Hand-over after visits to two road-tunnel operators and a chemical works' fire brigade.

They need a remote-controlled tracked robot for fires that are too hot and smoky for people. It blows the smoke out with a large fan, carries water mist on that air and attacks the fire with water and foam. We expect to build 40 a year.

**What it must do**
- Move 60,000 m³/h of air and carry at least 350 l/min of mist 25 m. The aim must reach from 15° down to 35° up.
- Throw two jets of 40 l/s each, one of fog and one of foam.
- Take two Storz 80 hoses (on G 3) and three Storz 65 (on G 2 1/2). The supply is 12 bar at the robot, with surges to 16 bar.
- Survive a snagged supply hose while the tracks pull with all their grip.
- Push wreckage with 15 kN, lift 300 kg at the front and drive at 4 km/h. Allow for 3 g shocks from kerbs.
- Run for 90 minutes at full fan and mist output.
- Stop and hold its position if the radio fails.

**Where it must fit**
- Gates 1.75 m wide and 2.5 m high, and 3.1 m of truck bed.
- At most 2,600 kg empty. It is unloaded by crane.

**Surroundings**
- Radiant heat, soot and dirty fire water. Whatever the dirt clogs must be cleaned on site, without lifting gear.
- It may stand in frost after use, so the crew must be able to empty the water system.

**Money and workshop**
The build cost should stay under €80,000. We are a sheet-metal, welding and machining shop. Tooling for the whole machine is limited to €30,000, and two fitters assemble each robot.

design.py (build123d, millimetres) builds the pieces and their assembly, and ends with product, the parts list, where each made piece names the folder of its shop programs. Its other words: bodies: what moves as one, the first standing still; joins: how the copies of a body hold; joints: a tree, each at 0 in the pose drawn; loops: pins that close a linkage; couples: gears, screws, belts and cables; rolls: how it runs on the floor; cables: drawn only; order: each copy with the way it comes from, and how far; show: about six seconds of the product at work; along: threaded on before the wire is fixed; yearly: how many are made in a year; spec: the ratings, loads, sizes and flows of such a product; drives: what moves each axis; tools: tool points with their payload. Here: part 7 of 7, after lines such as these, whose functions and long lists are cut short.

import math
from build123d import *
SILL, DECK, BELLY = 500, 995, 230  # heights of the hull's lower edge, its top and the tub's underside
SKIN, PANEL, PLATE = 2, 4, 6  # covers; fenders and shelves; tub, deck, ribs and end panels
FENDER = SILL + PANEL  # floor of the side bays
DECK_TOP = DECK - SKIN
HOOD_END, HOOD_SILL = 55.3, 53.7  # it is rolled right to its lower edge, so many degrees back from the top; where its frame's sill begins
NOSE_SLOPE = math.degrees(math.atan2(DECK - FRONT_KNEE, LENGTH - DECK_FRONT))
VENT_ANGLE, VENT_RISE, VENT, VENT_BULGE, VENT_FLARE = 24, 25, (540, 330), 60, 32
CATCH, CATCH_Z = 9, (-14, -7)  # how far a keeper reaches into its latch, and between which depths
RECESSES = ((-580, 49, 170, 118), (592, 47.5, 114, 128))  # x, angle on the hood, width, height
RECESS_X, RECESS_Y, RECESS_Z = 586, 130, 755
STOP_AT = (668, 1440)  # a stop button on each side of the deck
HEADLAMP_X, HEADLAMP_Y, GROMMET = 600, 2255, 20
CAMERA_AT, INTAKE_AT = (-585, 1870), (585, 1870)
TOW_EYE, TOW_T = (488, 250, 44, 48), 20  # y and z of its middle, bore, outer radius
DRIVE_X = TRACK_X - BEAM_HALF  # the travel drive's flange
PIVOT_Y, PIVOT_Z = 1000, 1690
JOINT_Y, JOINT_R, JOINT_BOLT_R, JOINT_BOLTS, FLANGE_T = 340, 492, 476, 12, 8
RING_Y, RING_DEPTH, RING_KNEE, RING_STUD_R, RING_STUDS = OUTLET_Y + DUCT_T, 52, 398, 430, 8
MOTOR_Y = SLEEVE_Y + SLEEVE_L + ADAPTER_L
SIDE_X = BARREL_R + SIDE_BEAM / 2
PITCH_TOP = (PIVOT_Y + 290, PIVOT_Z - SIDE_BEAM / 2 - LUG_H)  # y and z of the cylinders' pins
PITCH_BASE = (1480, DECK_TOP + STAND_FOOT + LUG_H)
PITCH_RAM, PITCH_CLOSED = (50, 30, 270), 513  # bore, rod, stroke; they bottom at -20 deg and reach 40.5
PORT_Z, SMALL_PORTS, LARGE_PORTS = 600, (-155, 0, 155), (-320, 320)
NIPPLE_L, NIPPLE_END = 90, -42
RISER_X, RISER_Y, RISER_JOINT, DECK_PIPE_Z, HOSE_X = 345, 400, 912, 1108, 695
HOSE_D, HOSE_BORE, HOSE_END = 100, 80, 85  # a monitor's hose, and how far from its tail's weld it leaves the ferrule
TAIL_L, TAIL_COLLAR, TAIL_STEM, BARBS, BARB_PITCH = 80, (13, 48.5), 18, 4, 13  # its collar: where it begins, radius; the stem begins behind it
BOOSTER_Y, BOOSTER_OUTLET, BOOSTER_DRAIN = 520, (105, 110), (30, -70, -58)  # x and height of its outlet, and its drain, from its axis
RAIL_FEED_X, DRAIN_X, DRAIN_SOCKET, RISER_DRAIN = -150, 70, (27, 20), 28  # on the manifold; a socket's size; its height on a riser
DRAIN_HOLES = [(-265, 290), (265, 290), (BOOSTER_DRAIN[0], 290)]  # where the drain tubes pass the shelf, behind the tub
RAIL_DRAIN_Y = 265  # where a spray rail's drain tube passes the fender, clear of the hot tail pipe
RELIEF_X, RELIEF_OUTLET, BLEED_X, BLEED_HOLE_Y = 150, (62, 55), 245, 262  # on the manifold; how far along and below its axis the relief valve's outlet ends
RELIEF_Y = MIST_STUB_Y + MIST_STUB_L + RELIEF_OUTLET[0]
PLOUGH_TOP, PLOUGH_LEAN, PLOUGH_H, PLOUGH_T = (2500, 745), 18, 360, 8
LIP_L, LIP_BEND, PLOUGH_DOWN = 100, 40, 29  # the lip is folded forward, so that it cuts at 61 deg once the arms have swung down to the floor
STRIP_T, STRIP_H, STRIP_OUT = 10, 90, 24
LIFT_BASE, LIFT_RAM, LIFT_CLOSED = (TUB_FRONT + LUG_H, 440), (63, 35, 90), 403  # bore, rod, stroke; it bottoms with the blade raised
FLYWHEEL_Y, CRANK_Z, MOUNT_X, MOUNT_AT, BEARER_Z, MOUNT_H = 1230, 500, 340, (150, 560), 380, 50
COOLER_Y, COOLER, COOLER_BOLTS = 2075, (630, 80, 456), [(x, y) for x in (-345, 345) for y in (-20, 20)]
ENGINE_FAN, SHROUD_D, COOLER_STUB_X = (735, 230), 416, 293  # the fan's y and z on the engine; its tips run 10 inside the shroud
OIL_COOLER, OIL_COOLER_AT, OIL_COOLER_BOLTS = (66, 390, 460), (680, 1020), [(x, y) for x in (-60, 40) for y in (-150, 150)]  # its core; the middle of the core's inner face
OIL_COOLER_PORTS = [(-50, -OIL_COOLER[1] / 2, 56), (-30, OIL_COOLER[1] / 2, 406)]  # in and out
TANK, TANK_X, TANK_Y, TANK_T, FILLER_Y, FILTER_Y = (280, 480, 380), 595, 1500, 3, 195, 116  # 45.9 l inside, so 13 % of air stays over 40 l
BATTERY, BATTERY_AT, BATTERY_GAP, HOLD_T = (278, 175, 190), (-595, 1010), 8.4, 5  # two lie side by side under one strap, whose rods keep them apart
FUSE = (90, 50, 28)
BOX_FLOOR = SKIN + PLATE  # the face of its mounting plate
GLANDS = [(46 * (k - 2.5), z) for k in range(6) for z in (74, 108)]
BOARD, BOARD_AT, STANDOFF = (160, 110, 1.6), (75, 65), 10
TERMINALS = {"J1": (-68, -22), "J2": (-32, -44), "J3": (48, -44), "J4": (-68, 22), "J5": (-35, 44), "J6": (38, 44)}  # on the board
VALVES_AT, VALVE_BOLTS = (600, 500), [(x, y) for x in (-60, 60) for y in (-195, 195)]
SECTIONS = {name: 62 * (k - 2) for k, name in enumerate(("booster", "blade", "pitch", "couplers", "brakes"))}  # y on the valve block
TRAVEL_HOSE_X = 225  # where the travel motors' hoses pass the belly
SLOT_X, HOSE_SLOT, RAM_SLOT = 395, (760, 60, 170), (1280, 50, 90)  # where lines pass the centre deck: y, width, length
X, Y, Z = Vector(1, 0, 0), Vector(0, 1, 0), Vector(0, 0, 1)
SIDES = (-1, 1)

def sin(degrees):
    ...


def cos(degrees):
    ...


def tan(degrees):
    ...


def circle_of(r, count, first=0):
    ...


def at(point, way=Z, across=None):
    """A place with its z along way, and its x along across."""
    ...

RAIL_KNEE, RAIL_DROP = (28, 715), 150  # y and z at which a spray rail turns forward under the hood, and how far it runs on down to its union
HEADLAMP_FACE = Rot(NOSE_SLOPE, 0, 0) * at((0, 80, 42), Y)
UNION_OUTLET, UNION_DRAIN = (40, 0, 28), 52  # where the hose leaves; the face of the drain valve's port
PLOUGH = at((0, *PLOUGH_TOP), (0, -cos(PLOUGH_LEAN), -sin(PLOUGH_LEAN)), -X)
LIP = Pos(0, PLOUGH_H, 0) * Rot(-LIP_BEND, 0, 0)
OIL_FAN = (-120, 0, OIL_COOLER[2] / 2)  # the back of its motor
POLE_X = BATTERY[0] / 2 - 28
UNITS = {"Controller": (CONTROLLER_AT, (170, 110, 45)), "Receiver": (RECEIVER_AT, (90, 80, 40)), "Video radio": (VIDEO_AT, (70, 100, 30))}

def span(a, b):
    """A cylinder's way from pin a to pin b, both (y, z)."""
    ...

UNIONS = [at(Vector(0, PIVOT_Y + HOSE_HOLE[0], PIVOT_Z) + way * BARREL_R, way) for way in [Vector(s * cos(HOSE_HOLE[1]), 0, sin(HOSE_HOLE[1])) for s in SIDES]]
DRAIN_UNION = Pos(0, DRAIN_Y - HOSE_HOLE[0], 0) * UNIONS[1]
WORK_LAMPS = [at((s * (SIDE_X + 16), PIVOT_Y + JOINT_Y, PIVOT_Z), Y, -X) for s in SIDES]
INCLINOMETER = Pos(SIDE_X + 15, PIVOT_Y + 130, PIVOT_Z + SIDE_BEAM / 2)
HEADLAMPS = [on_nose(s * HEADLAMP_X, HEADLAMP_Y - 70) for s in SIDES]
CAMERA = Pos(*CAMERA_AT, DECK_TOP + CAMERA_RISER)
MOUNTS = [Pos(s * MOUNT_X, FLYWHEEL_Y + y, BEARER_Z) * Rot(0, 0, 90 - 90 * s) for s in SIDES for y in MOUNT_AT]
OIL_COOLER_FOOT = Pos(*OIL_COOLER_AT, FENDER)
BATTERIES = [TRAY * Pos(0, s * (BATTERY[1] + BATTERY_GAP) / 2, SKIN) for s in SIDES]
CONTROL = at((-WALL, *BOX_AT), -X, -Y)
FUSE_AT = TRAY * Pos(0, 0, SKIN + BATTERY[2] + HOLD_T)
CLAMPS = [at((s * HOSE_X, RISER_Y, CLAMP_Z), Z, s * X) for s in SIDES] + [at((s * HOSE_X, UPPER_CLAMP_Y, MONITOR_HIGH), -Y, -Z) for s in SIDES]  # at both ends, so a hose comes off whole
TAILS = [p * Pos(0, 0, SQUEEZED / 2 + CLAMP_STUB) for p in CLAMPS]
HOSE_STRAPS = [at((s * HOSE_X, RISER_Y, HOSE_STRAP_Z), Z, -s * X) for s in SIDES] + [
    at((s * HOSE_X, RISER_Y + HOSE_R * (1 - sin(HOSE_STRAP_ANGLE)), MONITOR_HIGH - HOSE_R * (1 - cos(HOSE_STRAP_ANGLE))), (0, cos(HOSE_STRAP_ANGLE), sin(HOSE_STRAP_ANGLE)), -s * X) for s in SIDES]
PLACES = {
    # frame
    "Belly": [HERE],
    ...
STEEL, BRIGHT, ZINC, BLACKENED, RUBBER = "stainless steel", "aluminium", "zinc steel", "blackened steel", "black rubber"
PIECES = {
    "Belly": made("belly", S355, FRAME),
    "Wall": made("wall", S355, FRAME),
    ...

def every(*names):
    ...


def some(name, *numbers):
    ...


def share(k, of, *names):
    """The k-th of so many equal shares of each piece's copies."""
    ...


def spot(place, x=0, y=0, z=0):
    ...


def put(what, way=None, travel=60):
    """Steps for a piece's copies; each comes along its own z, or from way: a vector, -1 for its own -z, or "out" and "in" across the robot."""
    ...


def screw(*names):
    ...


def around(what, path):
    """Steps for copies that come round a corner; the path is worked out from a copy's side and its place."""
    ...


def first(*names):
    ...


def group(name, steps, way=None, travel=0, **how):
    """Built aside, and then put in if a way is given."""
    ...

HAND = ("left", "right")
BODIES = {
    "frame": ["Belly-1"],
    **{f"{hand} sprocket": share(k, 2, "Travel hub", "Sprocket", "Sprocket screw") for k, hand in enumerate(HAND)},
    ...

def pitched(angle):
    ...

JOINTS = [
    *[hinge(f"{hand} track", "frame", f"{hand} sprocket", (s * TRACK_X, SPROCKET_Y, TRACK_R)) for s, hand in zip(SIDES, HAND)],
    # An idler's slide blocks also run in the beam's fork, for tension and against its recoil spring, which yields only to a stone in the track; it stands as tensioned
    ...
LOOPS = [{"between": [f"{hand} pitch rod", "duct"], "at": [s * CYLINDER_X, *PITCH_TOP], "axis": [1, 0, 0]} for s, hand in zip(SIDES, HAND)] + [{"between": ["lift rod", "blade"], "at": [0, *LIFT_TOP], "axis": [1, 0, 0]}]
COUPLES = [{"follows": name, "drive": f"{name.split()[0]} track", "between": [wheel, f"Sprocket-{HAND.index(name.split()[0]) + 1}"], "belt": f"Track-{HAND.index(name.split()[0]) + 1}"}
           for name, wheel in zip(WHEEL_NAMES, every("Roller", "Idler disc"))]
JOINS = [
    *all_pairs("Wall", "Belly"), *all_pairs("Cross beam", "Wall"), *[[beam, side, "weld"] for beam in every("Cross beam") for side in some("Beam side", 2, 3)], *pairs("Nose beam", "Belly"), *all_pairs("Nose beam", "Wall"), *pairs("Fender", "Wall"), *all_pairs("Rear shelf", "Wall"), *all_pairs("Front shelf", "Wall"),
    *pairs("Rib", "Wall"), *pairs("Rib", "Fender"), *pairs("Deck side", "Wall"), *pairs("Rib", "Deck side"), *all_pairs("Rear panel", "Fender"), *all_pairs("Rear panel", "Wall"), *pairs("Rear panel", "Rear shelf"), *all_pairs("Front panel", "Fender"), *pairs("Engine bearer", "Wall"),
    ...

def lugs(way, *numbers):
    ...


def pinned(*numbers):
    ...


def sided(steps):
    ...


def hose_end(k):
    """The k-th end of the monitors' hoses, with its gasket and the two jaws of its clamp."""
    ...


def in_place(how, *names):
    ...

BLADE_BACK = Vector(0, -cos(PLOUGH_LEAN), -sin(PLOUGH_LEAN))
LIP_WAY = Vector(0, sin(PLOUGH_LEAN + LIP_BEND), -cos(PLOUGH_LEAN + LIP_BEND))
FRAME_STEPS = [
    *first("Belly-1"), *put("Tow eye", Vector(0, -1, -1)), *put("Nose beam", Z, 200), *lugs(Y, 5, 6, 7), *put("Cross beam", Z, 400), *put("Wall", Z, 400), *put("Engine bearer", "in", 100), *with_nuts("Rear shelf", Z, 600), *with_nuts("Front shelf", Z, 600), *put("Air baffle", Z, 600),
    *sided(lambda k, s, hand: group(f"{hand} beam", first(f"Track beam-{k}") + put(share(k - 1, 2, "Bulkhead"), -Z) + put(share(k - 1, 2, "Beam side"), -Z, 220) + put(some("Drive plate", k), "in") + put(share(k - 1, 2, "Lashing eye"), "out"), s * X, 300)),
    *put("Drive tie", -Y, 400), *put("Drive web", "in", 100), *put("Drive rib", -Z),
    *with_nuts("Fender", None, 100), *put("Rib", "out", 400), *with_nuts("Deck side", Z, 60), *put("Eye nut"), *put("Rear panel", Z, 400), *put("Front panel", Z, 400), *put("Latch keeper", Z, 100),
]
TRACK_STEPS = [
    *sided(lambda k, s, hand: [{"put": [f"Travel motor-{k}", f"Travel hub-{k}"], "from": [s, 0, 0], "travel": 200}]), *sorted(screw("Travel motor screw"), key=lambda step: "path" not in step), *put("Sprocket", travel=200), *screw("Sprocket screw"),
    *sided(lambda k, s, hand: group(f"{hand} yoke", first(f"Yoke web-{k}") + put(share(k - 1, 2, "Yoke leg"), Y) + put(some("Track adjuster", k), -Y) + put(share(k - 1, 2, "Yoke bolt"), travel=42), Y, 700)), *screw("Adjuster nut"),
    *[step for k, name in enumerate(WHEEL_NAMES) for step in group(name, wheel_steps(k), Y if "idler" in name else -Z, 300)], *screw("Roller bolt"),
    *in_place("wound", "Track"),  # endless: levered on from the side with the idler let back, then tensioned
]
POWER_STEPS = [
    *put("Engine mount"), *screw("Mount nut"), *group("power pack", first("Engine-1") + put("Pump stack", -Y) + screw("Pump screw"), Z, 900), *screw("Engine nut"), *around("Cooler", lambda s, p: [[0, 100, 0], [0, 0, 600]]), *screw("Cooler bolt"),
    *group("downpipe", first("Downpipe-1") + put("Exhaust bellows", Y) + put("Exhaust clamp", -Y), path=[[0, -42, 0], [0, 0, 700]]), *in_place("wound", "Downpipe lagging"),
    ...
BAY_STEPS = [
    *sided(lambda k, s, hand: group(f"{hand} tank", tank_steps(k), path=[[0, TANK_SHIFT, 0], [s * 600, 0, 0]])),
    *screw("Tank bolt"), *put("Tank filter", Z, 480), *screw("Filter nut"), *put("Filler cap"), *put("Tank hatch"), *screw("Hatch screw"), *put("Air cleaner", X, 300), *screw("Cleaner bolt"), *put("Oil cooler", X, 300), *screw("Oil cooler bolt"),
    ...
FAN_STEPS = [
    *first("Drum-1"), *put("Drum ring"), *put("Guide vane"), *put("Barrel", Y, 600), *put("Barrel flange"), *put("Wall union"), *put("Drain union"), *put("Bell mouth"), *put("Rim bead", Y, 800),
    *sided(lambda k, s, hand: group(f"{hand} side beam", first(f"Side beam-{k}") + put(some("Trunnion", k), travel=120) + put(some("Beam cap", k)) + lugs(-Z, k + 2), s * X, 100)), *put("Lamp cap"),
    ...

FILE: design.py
COVER_STEPS = [
    *group("hood frame", first("Hood frame-1") + put("Hood foot", -Z) + put("Hood nut", travel=10), Z, 400), *screw("Foot screw"),
    *group("centre deck", first("Centre deck-1") + put(every("Bonnet nut", "Pump hatch nut"), travel=10) + put(every("Hose grommet", "Ram grommet"), travel=10) + put("Antenna") + put("Antenna nut"), Z, 60),
    *put("Pump hatch"), *screw("Pump hatch screw"), *group("front cover", first("Front cover-1") + put("Grommet", travel=10), Z, 300), *screw("Deck screw"), *put("Eye bolt"),
    *group("spray rail", first("Front rail-1") + put(every("Left rail", "Right rail"), Vector(0, -cos(NOSE_SLOPE), sin(NOSE_SLOPE))) + put("Rail post", -1) + put("Front post", -1) + put("Nozzle socket") + put("Rail nozzle", travel=12) + put("Plug socket") + put("Rail plug", travel=12),
           path=[[0, -(RAIL_DROP + 25) * cos(45), (RAIL_DROP + 25) * sin(45)], [0, 0, 400]]),
    *screw("Rail screw", "Front post screw"), *sided(lambda k, s, hand: group(f"{hand} rail union", first(f"Rail union-{k}") + put(some("Drain valve", k + 4), travel=20), path=[[0, 25 * cos(45), -25 * sin(45)], [s * 200, 0, 0]])),
    *sided(lambda k, s, hand: [{"put": [f"Headlamp-{k}", f"Headlamp glass-{k}"], "from": [0, sin(NOSE_SLOPE), cos(NOSE_SLOPE)], "travel": 40}]), *screw("Headlamp nut"),
    *group("bonnet", first("Bonnet-1") + put("Bonnet back", -Y) + put("Grille", Vector(0, 1, 1)) + put("Grille wing", "out"), Z, 200), *screw("Bonnet screw"),
    *sided(lambda k, s, hand: group(f"{hand} stand", first(f"Stand foot-{k}") + put(some("Stand plate", k), Z) + put(share(k - 1, 2, "Stand gusset"), "out") + lugs(Z, k), Z, 100)), *screw("Stand bolt", "Stand nut"),
]
OUTFIT_STEPS = [
    *group("fan", FAN_STEPS, Z, 900), *screw("Pivot bolt"), *around("Pivot nut", lambda s, p: [[-s * 23, 0, 0], [0, 0, math.copysign(40, p.Z - PIVOT_Z)], [0, -150, 0]]), *sided(lambda k, s, hand: [{"put": [f"Pitch cylinder-{k}", f"Pitch rod-{k}"], "path": [list(X.cross(span(PITCH_TOP, PITCH_BASE)).normalized() * 40), [0, 900, 200]]}]), *pinned(1, 2, 3, 4),
    *group("blade", first("Plough plate-1") + put("Backbone", BLADE_BACK) + put("Plough rib", BLADE_BACK) + put("Plough arm", BLADE_BACK, 100) + lugs(BLADE_BACK, 8) + put("Arm bush", travel=20) + put("Wear strip", LIP_WAY, 100) + screw("Strip bolt", "Strip nut"), Y, 400),
    {"put": ["Lift cylinder-1", "Lift rod-1"], "from": [0, 0, -1], "travel": 200}, *pinned(5, 6, 7, 8),
    *around("Riser gasket", lambda s, p: [[0, 0, 5], [0, -160, 0], [0, 0, 400]]),
    *sided(lambda k, s, hand: group(f"{hand} deck pipe", first(f"Deck swivel-{k}", f"Deck swivel rotor-{k}") + put([f"Deck elbow-{2 * k - 1}"], "in") + put([f"Deck elbow-{2 * k}"], "out") + put(some("Deck pipe", k), -1)
                                    + put(some("Deck flange", k), -1) + put(some("Clamp stub", 2 * k - 1), Z), path=[[0, 0, 5], [0, -160, 0], [0, 0, 400]])),
    *screw("Riser bolt"), *in_place("opened", "Pipe collar"), *[step for k in range(len(CLAMPS)) for step in hose_end(k + 1)],
    *put("Intake cone", Z), *screw("Intake screw"), *put("Rain cap", Z, 160), *put("Camera damper"), {"put": every("Camera base", "Camera yoke", "Camera head", "Camera window", "Camera lamp"), "from": [0, 0, 1], "travel": 60}, *screw("Camera screw"),
    *put("Port surround"), *screw("Surround screw"), *put("Storz 65"), *put("Storz 80"), *sided(lambda k, s, hand: group(f"{hand} bumper", first(f"Bumper-{k}") + put(share(k - 1, 2, "Bumper stud")), -Y, 100)),
    *screw("Bumper nut"), *put("Reflector"), *put("Side panel", -X), *put("Cooler panel", X), *screw("Side screw"),
    # The hood goes on last and comes off first, for the strainers; with its latches open it lifts straight, and shut they slide onto their keepers
    *group("rear hood", first("Rear hood-1") + group("vent", first("Vent frame-1") + put("Vent nut", travel=10), Vector(0, -sin(VENT_ANGLE), cos(VENT_ANGLE)), 60) + put("Vent plate") + screw("Vent screw") + put("Hood grip", Vector(0, -sin(HOOD_END), cos(HOOD_END))) + put("Hood latch"),
           path=[[0, (CATCH + 2) * cos(HOOD_END), (CATCH + 2) * sin(HOOD_END)], [0, 0, 35], [0, -420, 0], [0, 0, 400]]),
    *screw("Hood screw"),
]


def line(d, finish, *way):
    """A hose or cable through corners, bent to 3.5 d unless a corner gives its radius. After a body's name, the next corner is the free bend that leads onto that body."""
    body, bodies, corners = "frame", [], []
    for item in way:
        if isinstance(item, str):
            body = item
        else:
            bodies.append(body)
            corners.append((Vector(*list(item)[:3]), item[3] if len(list(item)) > 3 else 3.5 * d))
    runs = [(b[0] - a[0]).normalized() for a, b in zip(corners, corners[1:])]
    through = [(bodies[0], corners[0][0], runs[0])]
    for k, (p, r) in enumerate(corners[1:-1]):
        reach = r * tan(runs[k].get_angle(runs[k + 1]) / 2)
        through += [(bodies[k], p - runs[k] * reach, runs[k]), (bodies[k + 1], p + runs[k + 1] * reach, runs[k + 1])]
    through.append((bodies[-1], corners[-1][0], runs[-1]))
    return {"d": d, "finish": finish, "through": [[name, list(p), list(run)] for name, p, run in through]}


SOCKETS = {name: (BOARD_AT[0] + x, BOARD_AT[1] + y, BOX_FLOOR + STANDOFF + BOARD[2] + 6) for name, (x, y) in TERMINALS.items()} | {name: (*place, BOX_FLOOR + size[2] + 14) for name, (place, size) in UNITS.items()}


def from_gland(k, d, finish, socket, y, *way):
    """From a socket in the control box, out through a gland and straight on as far as y."""
    gland, end = PLACES["Cable gland"][k], SOCKETS[socket]
    return line(d, finish, spot(CONTROL, *end), spot(CONTROL, *end[:2], GLANDS[k][1]), spot(gland, z=-30), (gland.position.X, y, gland.position.Z), *way)


def ram_hose(name, place, bore, port, out, *way):
    """To a cylinder's port, which lies so far from its rear pin."""
    return line(14, SLEEVE, *way, name, spot(place, port, 0, bore / 2 + 15 + out), spot(place, port, 0, bore / 2 + 3))


def monitor_hose(k):
    """Up from the deck elbow, and over to the duct."""
    way = [(f"{HAND[k]} deck elbow", TAILS[k] * Pos(0, 0, HOSE_END)), (f"{HAND[k]} deck elbow", HOSE_STRAPS[k]), (f"{HAND[k]} hose elbow", HOSE_STRAPS[k + 2]), (f"{HAND[k]} hose elbow", TAILS[k + 2] * at((0, 0, HOSE_END), -Z))]
    return {"d": HOSE_D, "finish": BRAID, "through": [[body, list(place.position), list(spot(place, z=1) - place.position)] for body, place in way]}


def tie(body, place, r, d):
    places = [place * Rot(0, 0, angle) * Pos(r, 0, 0) for angle in range(0, 361, 45)]
    return {"d": d, "finish": STEEL, "through": [[body, list(p.position), list(spot(p, y=1) - p.position)] for p in places]}


def sleeve_ties(hose):
    """At both ends of the free bend by which a sleeved line reaches the duct, and at both ends of the next bend."""
    k = [body for body, _, _ in hose["through"]].index("duct")
    return [tie(body, at(point, way), hose["d"] / 2, 4) for body, point, way in hose["through"][k - 1:k + 3] if point[2] > DECK]


SLEEVE, BRAID, RED_WIRE = "#d9dad6 plastic", "#c9cbcd paint", "#a81414 plastic"
VALVE_TOP, POLE_Z, FUSE_TOP = FENDER + 135, FENDER + SKIN + BATTERY[2], spot(FUSE_AT, z=FUSE[2]).Z
(LINK_REAR, MINUS), (LINK_FRONT, PLUS) = ([tuple(spot(p, s * POLE_X))[:2] for s in SIDES] for p in BATTERIES)
FUSES = {name: tuple(spot(FUSE_AT, x, y))[:2] for name, x, y in (("in", 30, 12), ("starter", 8, -12), ("fan", -15, 12), ("box", -32, -12))}
FILTER_AT, LEAK_PORT = (TANK_X - 40, TANK_Y + FILTER_Y, 914), Vector(0, 1000, CRANK_Z - 95)
ACTUATOR = spot(PLACES["Fog nozzle"][0], 125, 120, 70)
ISOLATOR = PLACES["Battery isolator"][0]
RAIL_TEE, VALVE_WIRE = (RAIL_FEED_X, 222, 712), (RISER_Y - 125, 740)
CASE_OUT, CASE_Y = spot(PLACES["Case elbow"][0], 62, 0, 24), 865  # the case drain runs along the right wall, clear of the exhaust
SUCTION_END, COOLER_PORTS = spot(PLACES["Suction strainer"][0], z=30), [spot(OIL_COOLER_FOOT, *port) for port in OIL_COOLER_PORTS]
EARTH_STRAP = MOUNTS[0] * Rot(0, 0, 145)  # it loops inward and back, past the engine's foot and the bearer's end
PAST_COOLER = (490, 515)  # x at which the hoses to the cylinders pass the oil cooler
RAM_PORTS = [(55, 130, 577, 880, 940, 1300, 1075), (91 + PITCH_RAM[2], 110, 625, 905, 1000, 1260, 1120)]  # port, straight before it; x and z over the valve block; y across the tub; y and top in the slot


def section(name, x):
    """A port on top of the valve block."""
    return x, VALVES_AT[1] + SECTIONS[name], VALVE_TOP


def rising(name, x, z):
    return section(name, x), (*section(name, x)[:2], z)


def forward(name, x, z, inner, y):
    """Up from a port, and forward as far as y, inside the oil cooler's fan."""
    return *rising(name, x, z), (x, 580, z), (inner, 740, z), (inner, y, z)


WATER_HOSES = [
    *[monitor_hose(k) for k in range(len(HAND))],
    *[tie(f"{HAND[k % 2]} {('deck', 'hose')[k // 2]} elbow", place, HOSE_D / 2, 7) for k, place in enumerate(HOSE_STRAPS)],
    line(48, RUBBER, spot(PLACES["Strainer"][0], z=170), (0, BOOSTER_Y - 110, PORT_Z)),
    line(38, SLEEVE, spot(PLACES["Reducing valve"][0], 75, 0, 80), (-110, BOOSTER_Y, 790), (-SLOT_X, 705, 850), (-SLOT_X, 705, 1050), (-605, 680, 1370), "duct", (-595, 680, 2010, 420), (-500, 1330, 1915), spot(PLACES["Feed elbow"][0], 62, 0, 24)),
    line(20, SLEEVE, spot(PLACES["Rail valve"][0], z=125), (RAIL_FEED_X, 375, PORT_Z, 55), (RAIL_FEED_X, 375, RAIL_TEE[2], 55), RAIL_TEE),
    *[line(16, SLEEVE, RAIL_TEE, (s * 250, *RAIL_TEE[1:]), (s * 400, 210, 640), (s * 470, 190, end.Z), (s * 600, end.Y, end.Z), end) for s, end in zip(SIDES, [spot(p, *UNION_OUTLET) for p in PLACES["Rail union"]])],
    # the relief valve and the bleed valve blow off under the shelf
    line(42, RUBBER, (RELIEF_X, RELIEF_Y, PORT_Z - RELIEF_OUTLET[1]), (RELIEF_X, RELIEF_Y, SILL - 20)),
    line(10, RUBBER, spot(PLACES["Bleed valve"][0], z=58), (BLEED_X, BLEED_HOLE_Y, PORT_Z), (BLEED_X, BLEED_HOLE_Y, SILL - 10)),
    # the side rails' drains, through the fenders
    *[line(10, RUBBER, spot(p, z=18), spot(p, z=40), (p.position.X, RAIL_DRAIN_Y, 540), (p.position.X, RAIL_DRAIN_Y, SILL - 10)) for p in PLACES["Drain valve"][4:6]],
    # the risers' and the booster's drains; the manifold's and the rail valve's drip through the shelf under them
    *[line(10, RUBBER, spot(p, z=18), (0.85 * x, RISER_Y, p.position.Z), (0.85 * x, RISER_Y, 560), (x, y, 560), (x, y, SILL - 10)) for p, (x, y) in zip(PLACES["Drain valve"][1:3], DRAIN_HOLES)],
    line(10, RUBBER, spot(PLACES["Drain valve"][3], z=18), (*DRAIN_HOLES[2], PORT_Z + BOOSTER_DRAIN[2]), (*DRAIN_HOLES[2], SILL - 10)),
]
# Every oil hose and wire is clipped along its way, 50 or more from the exhaust's lagging and 75 or more from its bare parts.
OIL_HOSES = [
    # The left tank holds 40 l of fuel, the right one 40 l of oil. Suction, flooded: 90 l/min in DN40 are 1.2 m/s; then the travel loops, and the fan's, there and back
    line(52, RUBBER, SUCTION_END, (315, SUCTION_END.Y, SUCTION_END.Z, 160), (200, 1150, 530, 160), (95, 1150, 530)),
    *[line(22, SLEEVE, (s * (DRIVE_X - 105), y, y - 170), (s * x, y, y - 170), (s * x, 610, 440), (s * x, pump + 65 * s, 440), (s * 95, pump + 65 * s, 440)) for s in SIDES for x, y, pump in ((TRAVEL_HOSE_X - 25, 380, 1035), (TRAVEL_HOSE_X + 25, 420, 1095))],
    *[line(32, SLEEVE, (s * 85, 810, 560), (s * SLOT_X, 810, 560), (s * SLOT_X, 810, 1045), (s * 610, 770, 1350), "duct", (s * 625, 770, 1950, 260), (s * 590, 1100, 1975), spot(p, z=170), spot(p, z=40)) for s, p in zip(SIDES, UNIONS)],
    *[line(28, RUBBER, spot(p, z=-40), spot(p, z=-130), (s * 200, PIVOT_Y + MOTOR_Y + 140, PIVOT_Z + 70), (s * 62, PIVOT_Y + MOTOR_Y + 140, PIVOT_Z + 70)) for s, p in zip(SIDES, UNIONS)],
    # the motors' leak oil goes to the pumps' case, and from there by DN20 straight to the tank, past cooler and filter: 30 l/min ask 0.5 bar at 10 C
    line(16, RUBBER, "duct", (60, PIVOT_Y + MOTOR_Y + 60, PIVOT_Z + 10), (170, PIVOT_Y + MOTOR_Y + 60, PIVOT_Z + 10), spot(DRAIN_UNION, z=-110), spot(DRAIN_UNION, z=-25)),
    line(16, SLEEVE, (85, 778, 500), (230, 778, 500), (SLOT_X, 775, 700), (SLOT_X, 775, 1045), (600, 730, 1350), "duct", (605, 730, 1950, 260), (570, 1060, 1935), spot(DRAIN_UNION, z=140), spot(DRAIN_UNION, z=25)),
    *[line(16, SLEEVE, (s * (DRIVE_X - 105), 440, 215), (s * TRAVEL_HOSE_X, 440, 215), (s * TRAVEL_HOSE_X, 600, 375), (s * 40, 760, 345), (s * 40, LEAK_PORT.Y, 345), LEAK_PORT + X * (s * 40)) for s in SIDES],
    line(28, RUBBER, (40, CASE_Y, 600), (40, CASE_Y, CASE_OUT.Z), (CASE_OUT.X, CASE_Y, CASE_OUT.Z), CASE_OUT),
    # gear pump to the valve block's end plate; from there by DN20 through the oil cooler and the filter to the tank
    line(20, RUBBER, (50, 700, 530), (170, 700, 530), (300, 750, 590), (570, 750, 590), (570, VALVES_AT[1] + 175, 590)),
    line(28, RUBBER, (630, VALVES_AT[1] + 175, 590), (630, 710, 590), (630, 775, COOLER_PORTS[0].Z), COOLER_PORTS[0]),
    line(28, RUBBER, COOLER_PORTS[1], (COOLER_PORTS[1].X, 1450, COOLER_PORTS[1].Z), (TANK_X + 14, TANK_Y + FILTER_Y - 37, COOLER_PORTS[1].Z)),
    # one section works both pitch cylinders, through a tee in each of its lines
    *[ram_hose("left pitch cylinder", PLACES["Pitch cylinder"][0], PITCH_RAM[0], port, out, *forward("pitch", x, z, inner, turn), (-SLOT_X, turn, z), (-SLOT_X, slot, z), (-SLOT_X, slot, high))
      for (port, out, x, z, turn, slot, high), inner in zip(RAM_PORTS, PAST_COOLER)],
    *[ram_hose("right pitch cylinder", PLACES["Pitch cylinder"][1], PITCH_RAM[0], port, out, (SLOT_X, turn, z), (SLOT_X, slot, z), (SLOT_X, slot, high)) for port, out, x, z, turn, slot, high in RAM_PORTS],
    # the other sections: blade, booster motor, couplers for oil-driven tools, and both travel brakes through a tee; the hand levers' eight pilot lines are drawn as one
    *[ram_hose("lift cylinder", PLACES["Lift cylinder"][0], LIFT_RAM[0], port, 60, *forward("blade", x, z, inner, y), (across, y, z), (across, y, 310), (across, 1790, 310), (across, 1860, 365), (across, turn, 365))
      for (port, x, z, y, across, turn), inner in zip(((55, 593, 825, 905, 130, 2105), (91 + LIFT_RAM[2], 641, 845, 925, 155, 2240)), PAST_COOLER)],
    *[line(16, RUBBER, *rising("booster", x, z), (x, turn, z), (-240, turn, z), (-240, BOOSTER_Y + y, z), (-240, BOOSTER_Y + y, PORT_Z + 48)) for x, z, turn, y in ((560, 745, 684, 20), (609, 770, 704, -20))],
    *[line(10, RUBBER, spot(p, z=-22), spot(p, z=-60), (-480, y, 668), (x, y, 668), *rising("couplers", x, 690)[::-1]) for p, x, y in zip(PLACES["Oil coupler"], (657, 543), (178, 195))],
    *[line(8, SLEEVE, *(rising("brakes", 543, 690) + ((543, 685, 690),) if s < 0 else ()), (s * TRAVEL_HOSE_X, 685, 690), (s * TRAVEL_HOSE_X, 685, 469), (s * TRAVEL_HOSE_X, 585, 469), (s * TRAVEL_HOSE_X, 378, 262), (s * (DRIVE_X - 105), 378, 262)) for s in SIDES],
    line(10, RUBBER, (RECESSES[1][0], RECESS_Y, RECESS_Z - 50), (RECESSES[1][0], 230, RECESS_Z - 50), (RECESSES[1][0], 260, 560), (RECESSES[1][0], VALVES_AT[1] - 175, 560)),
]
ENGINE_LINES = [
    *[line(12, RUBBER, (40 - TANK_X, FILTER_AT[1] + y, FILTER_AT[2]), (-300, FILTER_AT[1] + y, FILTER_AT[2]), (-300, FILTER_AT[1] + y, 700), (-135, FILTER_AT[1] + y, 700)) for y in (-10, 10)],  # fuel, there and back
    line(60, RUBBER, (INTAKE_AT[0] - 110, INTAKE_AT[1], FENDER + 300), (215, INTAKE_AT[1], FENDER + 300), (215, FLYWHEEL_Y + 420, CRANK_Z + 300)),  # cool air, to the compressor
    *[line(34, RUBBER, (x, FLYWHEEL_Y + 540, z), (-COOLER_STUB_X, FLYWHEEL_Y + 540, z, 102), (-COOLER_STUB_X, COOLER_Y - 40, z)) for x, z in ((-135, 560), (-190, 830))],
]
# Supply: two 12 V 70 Ah batteries in series and the 55 A alternator give 24 V. Plus goes by 50 mm2 to the fuse holder, and from there by a 250 A fuse to the starter
# and alternator, by a 30 A fuse and 6 mm2 to gland 2 and the board's 32 A terminal, and by a 20 A fuse and 4 mm2 to the oil cooler's thermostat and fan (12.5 A).
# Minus goes through the isolator to the engine block, to which the fan's minus returns, and the box's own from gland 1.
# A copper braid of 50 mm2 earths the frame to the block across the left rear rubber mount; its lugs lie on bared metal under the mount's two nuts
# The driver board gives three rails:
#   24 V steady, 10 A fuse: controller, receiver, video radio, camera, inclinometer, lamps, both strainers' valves; 24 V drives, 15 A fuse, through two stop relays in series; 5 V 0.1 A for its logic.
# The drive rail also feeds the controller's outputs, so a stop centres the pumps, closes the spring brakes and the monitors' valves, opens the bleed valve, and cuts the fuel.
# Each gland seals on one cable.
# Gland 3: the valve block's eight coils, 1 A each (booster, blade, pitch, couplers, brake release), from the driver board.
# Gland 4: the pumps' five coils, 1 A each, from the controller.
# Gland 5: the water loom, which branches outside the box to the monitors' two valves (0.8 A) and the two strainers' motor valves (0.4 A), and from the controller to the bleed valve (0.3 A),
#   which opens whenever the water is switched off, so that the manifold loses its pressure and its drain valve empties it.
# Gland 6: the engine's run solenoid, starter relay, speed and temperature senders, and both tanks' level probes, to the controller, which sends the levels to the operator.
# Gland 7: the duct's loom: fog nozzle motor (0.6 A), inclinometer (CAN), two work lamps (1.7 A).
# Gland 8: the camera's two motors and heater (1.9 A), control and video, at the video radio; its slip ring is inside.
# Glands 9 and 10: the radios' aerials.
# Gland 11: the stop's two channels, on a 1 A fuse. Each runs through one contact of both buttons and one of the receiver's relays, to a stop relay of its own; one switches plus and the other minus,
#   so a short between them drops both. The board reads both loops and the rail behind each relay, tries each relay alone before every start, and keeps both off if they disagree.
# Gland 12: the headlamps (1.5 A). A cable with several cores, there and back, is drawn as one line
WIRES = [
    line(14, RUBBER, (*LINK_REAR, POLE_Z), (*LINK_REAR, 750), (*LINK_FRONT, 750), (*LINK_FRONT, POLE_Z)),
    line(14, RUBBER, (*MINUS, POLE_Z), (*MINUS, 750), (-200, MINUS[1], 750), (-200, 745, 724), (-200, 600, 724), (-200, 185, 775), (-440, 172, 710), spot(ISOLATOR, 11, -62, -48), spot(ISOLATOR, 11, -5, -48)),
    line(14, RUBBER, spot(ISOLATOR, -11, 0, -56), spot(ISOLATOR, -11, 0, -90), (-640, 330, 880), (-640, 830, 900), (-520, 1080, 900), (-300, 1100, 700), (-130, 1130, 650), (-130, FLYWHEEL_Y - 14, 600)),
    line(14, RED_WIRE, (*PLUS, POLE_Z), (*PLUS, 780), (*FUSES["in"], 780), (*FUSES["in"], FUSE_TOP)),
    line(14, RED_WIRE, (*FUSES["starter"], FUSE_TOP), (*FUSES["starter"], 780), (-210, 940, 780), (-210, 1400, 740), (-180, 1400, 620)),
    line(6, RED_WIRE, (*FUSES["fan"], FUSE_TOP), (*FUSES["fan"], 815), (500, FUSES["fan"][1], 815), (500, OIL_COOLER_AT[1], 760), spot(OIL_COOLER_FOOT, *OIL_FAN) + Z * 26),
    line(6, RUBBER, spot(OIL_COOLER_FOOT, *OIL_FAN) + Y * 20, (480, 1040, 734), (480, 1040, 800), (380, 1040, 830), (0, 1040, 830), (0, 1120, 670), (0, FLYWHEEL_Y - 14, 670)),
    from_gland(0, 6, RUBBER, "J1", 720, (-340, 720, 580), (-300, 900, 660), (-130, 1120, 570), (-130, FLYWHEEL_Y - 14, 570)),
    from_gland(1, 6, RED_WIRE, "J1", 690, (-600, 740, 565), (-600, 750, 775), (FUSES["box"][0], 850, 775), (*FUSES["box"], 775), (*FUSES["box"], FUSE_TOP)),
    from_gland(2, 12, RUBBER, "J2", 715, (-400, 715, 611), (-160, 715, 660), (490, 715, 660), (490, section("brakes", 0)[1], 660), (490, section("brakes", 0)[1], FENDER + 100)),
    from_gland(3, 10, RUBBER, "Controller", 748, (-200, 748, 611), (-200, 997, 618), (-115, 997, 618)),
    from_gland(4, 9, RUBBER, "J2", 697, (-400, 697, 657), (-255, 640, 715), (-255, VALVE_WIRE[0] + 80, VALVE_WIRE[1]), (-255, *VALVE_WIRE)),
    line(7, RUBBER, (40 - RISER_X, *VALVE_WIRE), (RISER_X - 40, *VALVE_WIRE)),
    *[line(6, RUBBER, (end.X, *VALVE_WIRE), (end.X, end.Y, VALVE_WIRE[1]), end) for end in (spot(PLACES["Strainer"][0], -95, 0, 105), spot(PLACES["Rail valve"][0], 72, 20, 68))],
    line(6, RUBBER, (BLEED_X, *VALVE_WIRE), (BLEED_X, VALVE_WIRE[0], 640), spot(PLACES["Bleed valve"][0], 40, 0, 42)),
    from_gland(5, 10, RUBBER, "Controller", 745, (-260, 745, 670), (-260, 1520, 760), (-135, 1520, 740)),
    line(6, RUBBER, spot(PLACES["Level probe"][0], 18, 0, 24), (-500, 1350, 917), (-440, 1325, 905), (-260, 1325, 905), (-260, 1325, 737)),
    line(6, RUBBER, spot(PLACES["Level probe"][1], -18, 0, 24), (500, 1350, 917), (440, 1325, 905), (370, 1325, 905), (310, 1320, 950), (-260, 1325, 950), (-260, 1325, 880)),
    from_gland(6, 12, SLEEVE, "J3", 735, (SLOT_X, 735, 703), (SLOT_X, 735, 1050), (590, 690, 1370), "duct", (590, 690, 2010, 420), (528, 1250, 1915), (ACTUATOR.X, ACTUATOR.Y, 1915), ACTUATOR),
    line(7, RUBBER, "duct", ACTUATOR - Y * 20, (ACTUATOR.X, ACTUATOR.Y - 20, 1860), (SIDE_X + 15, PIVOT_Y + 130, 1860), spot(INCLINOMETER, z=26)),
    line(7, RUBBER, "duct", spot(INCLINOMETER, 0, 20, 16), (SIDE_X + 15, 1200, 1756), (SIDE_X + 35, 1345, 1756), spot(WORK_LAMPS[1], -20, 30, 30)),
    line(7, RUBBER, "duct", spot(WORK_LAMPS[1], 20, -6, 30), (SIDE_X - 4, 1352, 1670), *[(x, 1352, PIVOT_Z - z) for x, z in circle_of(JOINT_R + 6, 24)[1:12]], (4 - SIDE_X, 1352, 1670), spot(WORK_LAMPS[0], -20, -6, 30)),
    from_gland(7, 9, RUBBER, "Video radio", 700, (-620, 740, 800), (-680, 820, 920), (-680, 1750, 920), (*CAMERA_AT, 920), spot(CAMERA)),
    *[from_gland(k, 6, RUBBER, radio, y, (x, y, 749), (x, y, 955), (x, turn, 955), (aerial.X, aerial.Y, 955), aerial - Z * 12)
      for k, radio, x, y, turn, aerial in zip((9, 8), ("Receiver", "Video radio"), (-330, -305), (752, 730), (1200, 1100), [p.position for p in PLACES["Antenna"]])],
    from_gland(10, 7, RUBBER, "J4", 1060, (-695, 1150, 900), (-695, 1300, 900), (-STOP_AT[0], STOP_AT[1], 900), (-STOP_AT[0], STOP_AT[1], DECK_TOP - 47)),
    line(7, RUBBER, (11 - STOP_AT[0], STOP_AT[1], 955), (-560, STOP_AT[1], 955), (-480, 1380, 920), (-420, 1345, 920), (-330, 1335, 965), (330, 1335, 965), (420, 1345, 920), (480, 1380, 920), (560, STOP_AT[1], 955), (STOP_AT[0] - 11, STOP_AT[1], 955)),
    from_gland(11, 7, RUBBER, "J5", 740, (-520, 1100, 850), (-490, 1260, 935), (-490, 1900, 935), (-HEADLAMP_X, 2060, 860), spot(HEADLAMPS[0], 0, -45 / cos(NOSE_SLOPE), -40), spot(HEADLAMPS[0], 0, -45 / cos(NOSE_SLOPE), 30), spot(HEADLAMPS[0] * HEADLAMP_FACE, z=-50)),
    line(7, RUBBER, spot(HEADLAMPS[0] * HEADLAMP_FACE, 15, 0, -50), spot(HEADLAMPS[0], 0, -45 / cos(NOSE_SLOPE), 30), spot(HEADLAMPS[0], 0, -45 / cos(NOSE_SLOPE), -70), (-470, 1925, 850), (-470, 1850, 930), (-400, 1850, 930), (-300, 1850, 975), (300, 1850, 975), (400, 1850, 935), (520, 1850, 935),
         (520, 1925, 935), (520, 2000, 900), spot(HEADLAMPS[1], 0, -45 / cos(NOSE_SLOPE), -70), spot(HEADLAMPS[1], 0, -45 / cos(NOSE_SLOPE), 30), spot(HEADLAMPS[1] * HEADLAMP_FACE, z=-50)),
    *[line(5, RUBBER, spot(CONTROL, *SOCKETS[a]), spot(CONTROL, *SOCKETS[a][:2], 96), spot(CONTROL, *SOCKETS[b][:2], 96), spot(CONTROL, *SOCKETS[b])) for a, b in (("J2", "Controller"), ("J4", "Receiver"))],
    *[line(5, RUBBER, spot(CONTROL, *SOCKETS["J6"]), spot(CONTROL, *SOCKETS["J6"][:2], 92), spot(CONTROL, *SOCKETS[name][:2], 92), spot(CONTROL, *SOCKETS[name])) for name in UNITS],
    line(10, ZINC, *[spot(EARTH_STRAP, x, 0, z) for x, z in ((9, MOUNT_H + 20), (115, MOUNT_H + 20), (115, -12), (9, -12))]),
]
SLEEVED = [hose for hose in WATER_HOSES + OIL_HOSES if hose["finish"] == SLEEVE and hose["d"] > 30]
CABLES = WATER_HOSES + OIL_HOSES + ENGINE_LINES + WIRES + [cord for hose in SLEEVED for cord in sleeve_ties(hose)]
EDGE_AT = spot(PLOUGH * LIP, 0, LIP_L + STRIP_OUT, PLOUGH_T)

product = {
    "name": "Tracked smoke-exhaust and water-mist robot",
    "yearly": 40,
    "pieces": PIECES,
    "bodies": BODIES,
    "joins": JOINS,
    "joints": JOINTS,
    "loops": LOOPS,
    "couples": COUPLES,
    "rolls": {"along": [0, 1, 0], "wheels": [[f"{hand} track", f"Sprocket-{k + 1}"] for k, hand in enumerate(HAND)]},

    # Fan, booster and cooling take 73 of the engine's 77 kW at a stand; under way the controller swashes the fan pump back as the engine's speed sags.
    # The engine's 44 to 51 kW of heat have the whole front cooler; the oil's 21 kW go to its own, with cool air from the side, and keep it 42 K over that air.
    "drives": [
        # 18 cm3 x 45 at 170 and 270 bar, 87 % efficient; 57 l/min gives 68 rpm, which is 4.7 km/h
        *[{"joint": f"{hand} track", "by": [f"Travel motor-{k + 1}", f"Travel hub-{k + 1}"], "rated": 1900, "peak": 3000, "speed": 408, "brake": True} for k, hand in enumerate(HAND)],
        # both cylinders together, pulling at 110 and 160 bar on their shortest arm, 124 mm; only the right one is named
        {"joint": "pitch", "by": ["Pitch cylinder-2", "Pitch rod-2"], "rated": 3400, "peak": 5000, "speed": 7, "brake": True},
        # 45 cm3 at 280 and 320 bar, 92 % efficient, on 108 l/min; the blades take 170 N m at 2240 rpm (40 kW) for 60000 m3/h through the 702 mm outlet at 43 m/s
        {"joint": "fan", "by": ["Fan motor-1", "Fan motor shaft-1"], "rated": 184, "peak": 210, "speed": 13800},
        # one cylinder pulling at 160 and 180 bar on 130 mm; 15 kN at the lowered edge asks 4300 N m
        {"joint": "blade", "by": ["Lift cylinder-1", "Lift rod-1"], "rated": 4400, "peak": 5000, "speed": 15, "brake": True},
        {"joint": "camera pan", "by": ["Camera base-1", "Camera yoke-1"], "rated": 6, "peak": 10, "speed": 60, "brake": True},
        {"joint": "camera tilt", "by": ["Camera yoke-1", "Camera head-1"], "rated": 4, "peak": 7, "speed": 40, "brake": True},
    ],
    "tools": [{"on": "Ring face-1", "at": [0, PIVOT_Y + RING_Y + RING_DEPTH, PIVOT_Z], "payload_kg": 20},  # the water in the ring and the monitors
              {"on": "Wear strip-1", "at": list(EDGE_AT), "payload_kg": 300}],
    "cables": CABLES,
    "order": FRAME_STEPS + TRACK_STEPS + POWER_STEPS + COVER_STEPS + BAY_STEPS + OUTFIT_STEPS,
    "show": [
        {"move": {"roll": 600, "camera pan": 40}, "seconds": 1.5},
        {"move": {"blade": -PLOUGH_DOWN, "camera tilt": 25}, "seconds": 1},
        {"move": {**pitched(35), "fan": 720, "camera pan": -20}, "seconds": 2},
        {"light": True, "move": {**pitched(-10), "fan": 2160, "blade": 0}, "seconds": 2, "steady": True},
    ],
    "spec": {
        "grams": 2200000,
        "size": [1574, 2804, 2250],
        "volts": 24,
        "mates": [["Nipple 80-1", "G3"], ["Nipple 65-1", "G2 1/2"]],
        "loads": [{"in": "Manifold-1", "bar": 16}, {"in": "Ring face-1", "bar": 20}, *[{"on": nipple, "newtons": 2000, "way": [0, -1, 0]} for nipple in every("Monitor nipple")],  # a jet of 40 l/s at 12 bar
                  {"on": "Wear strip-1", "newtons": 15000, "way": [0, -cos(PLOUGH_DOWN), -sin(PLOUGH_DOWN)], "at": list(EDGE_AT)},  # level, once the blade is down
                  {"on": "Nipple 65-2", "newtons": 17000, "way": [0, -1, 0]},  # a snagged supply hose takes all that the tracks pull
                  *[{"on": eye, "newtons": 12000, "way": [0, 0, 1]} for eye in share(1, 2, "Eye bolt")],  # hoisted with full tanks, on two eyes of the four
                  {"on": "Tow eye-1", "newtons": 22000, "way": [0, -1, 0], "at": [0, TOW_EYE[0] - TOW_EYE[2] / 2, TOW_EYE[1]]}],  # dragged out with its brakes on
        "flows": [{"of": "water", "bar": 12, "in": [LARGE_PORTS[1], NIPPLE_END - 20, PORT_Z], "out": list(spot(TAILS[1], z=TAIL_L - 10)), "bore": 60}],
    },
}
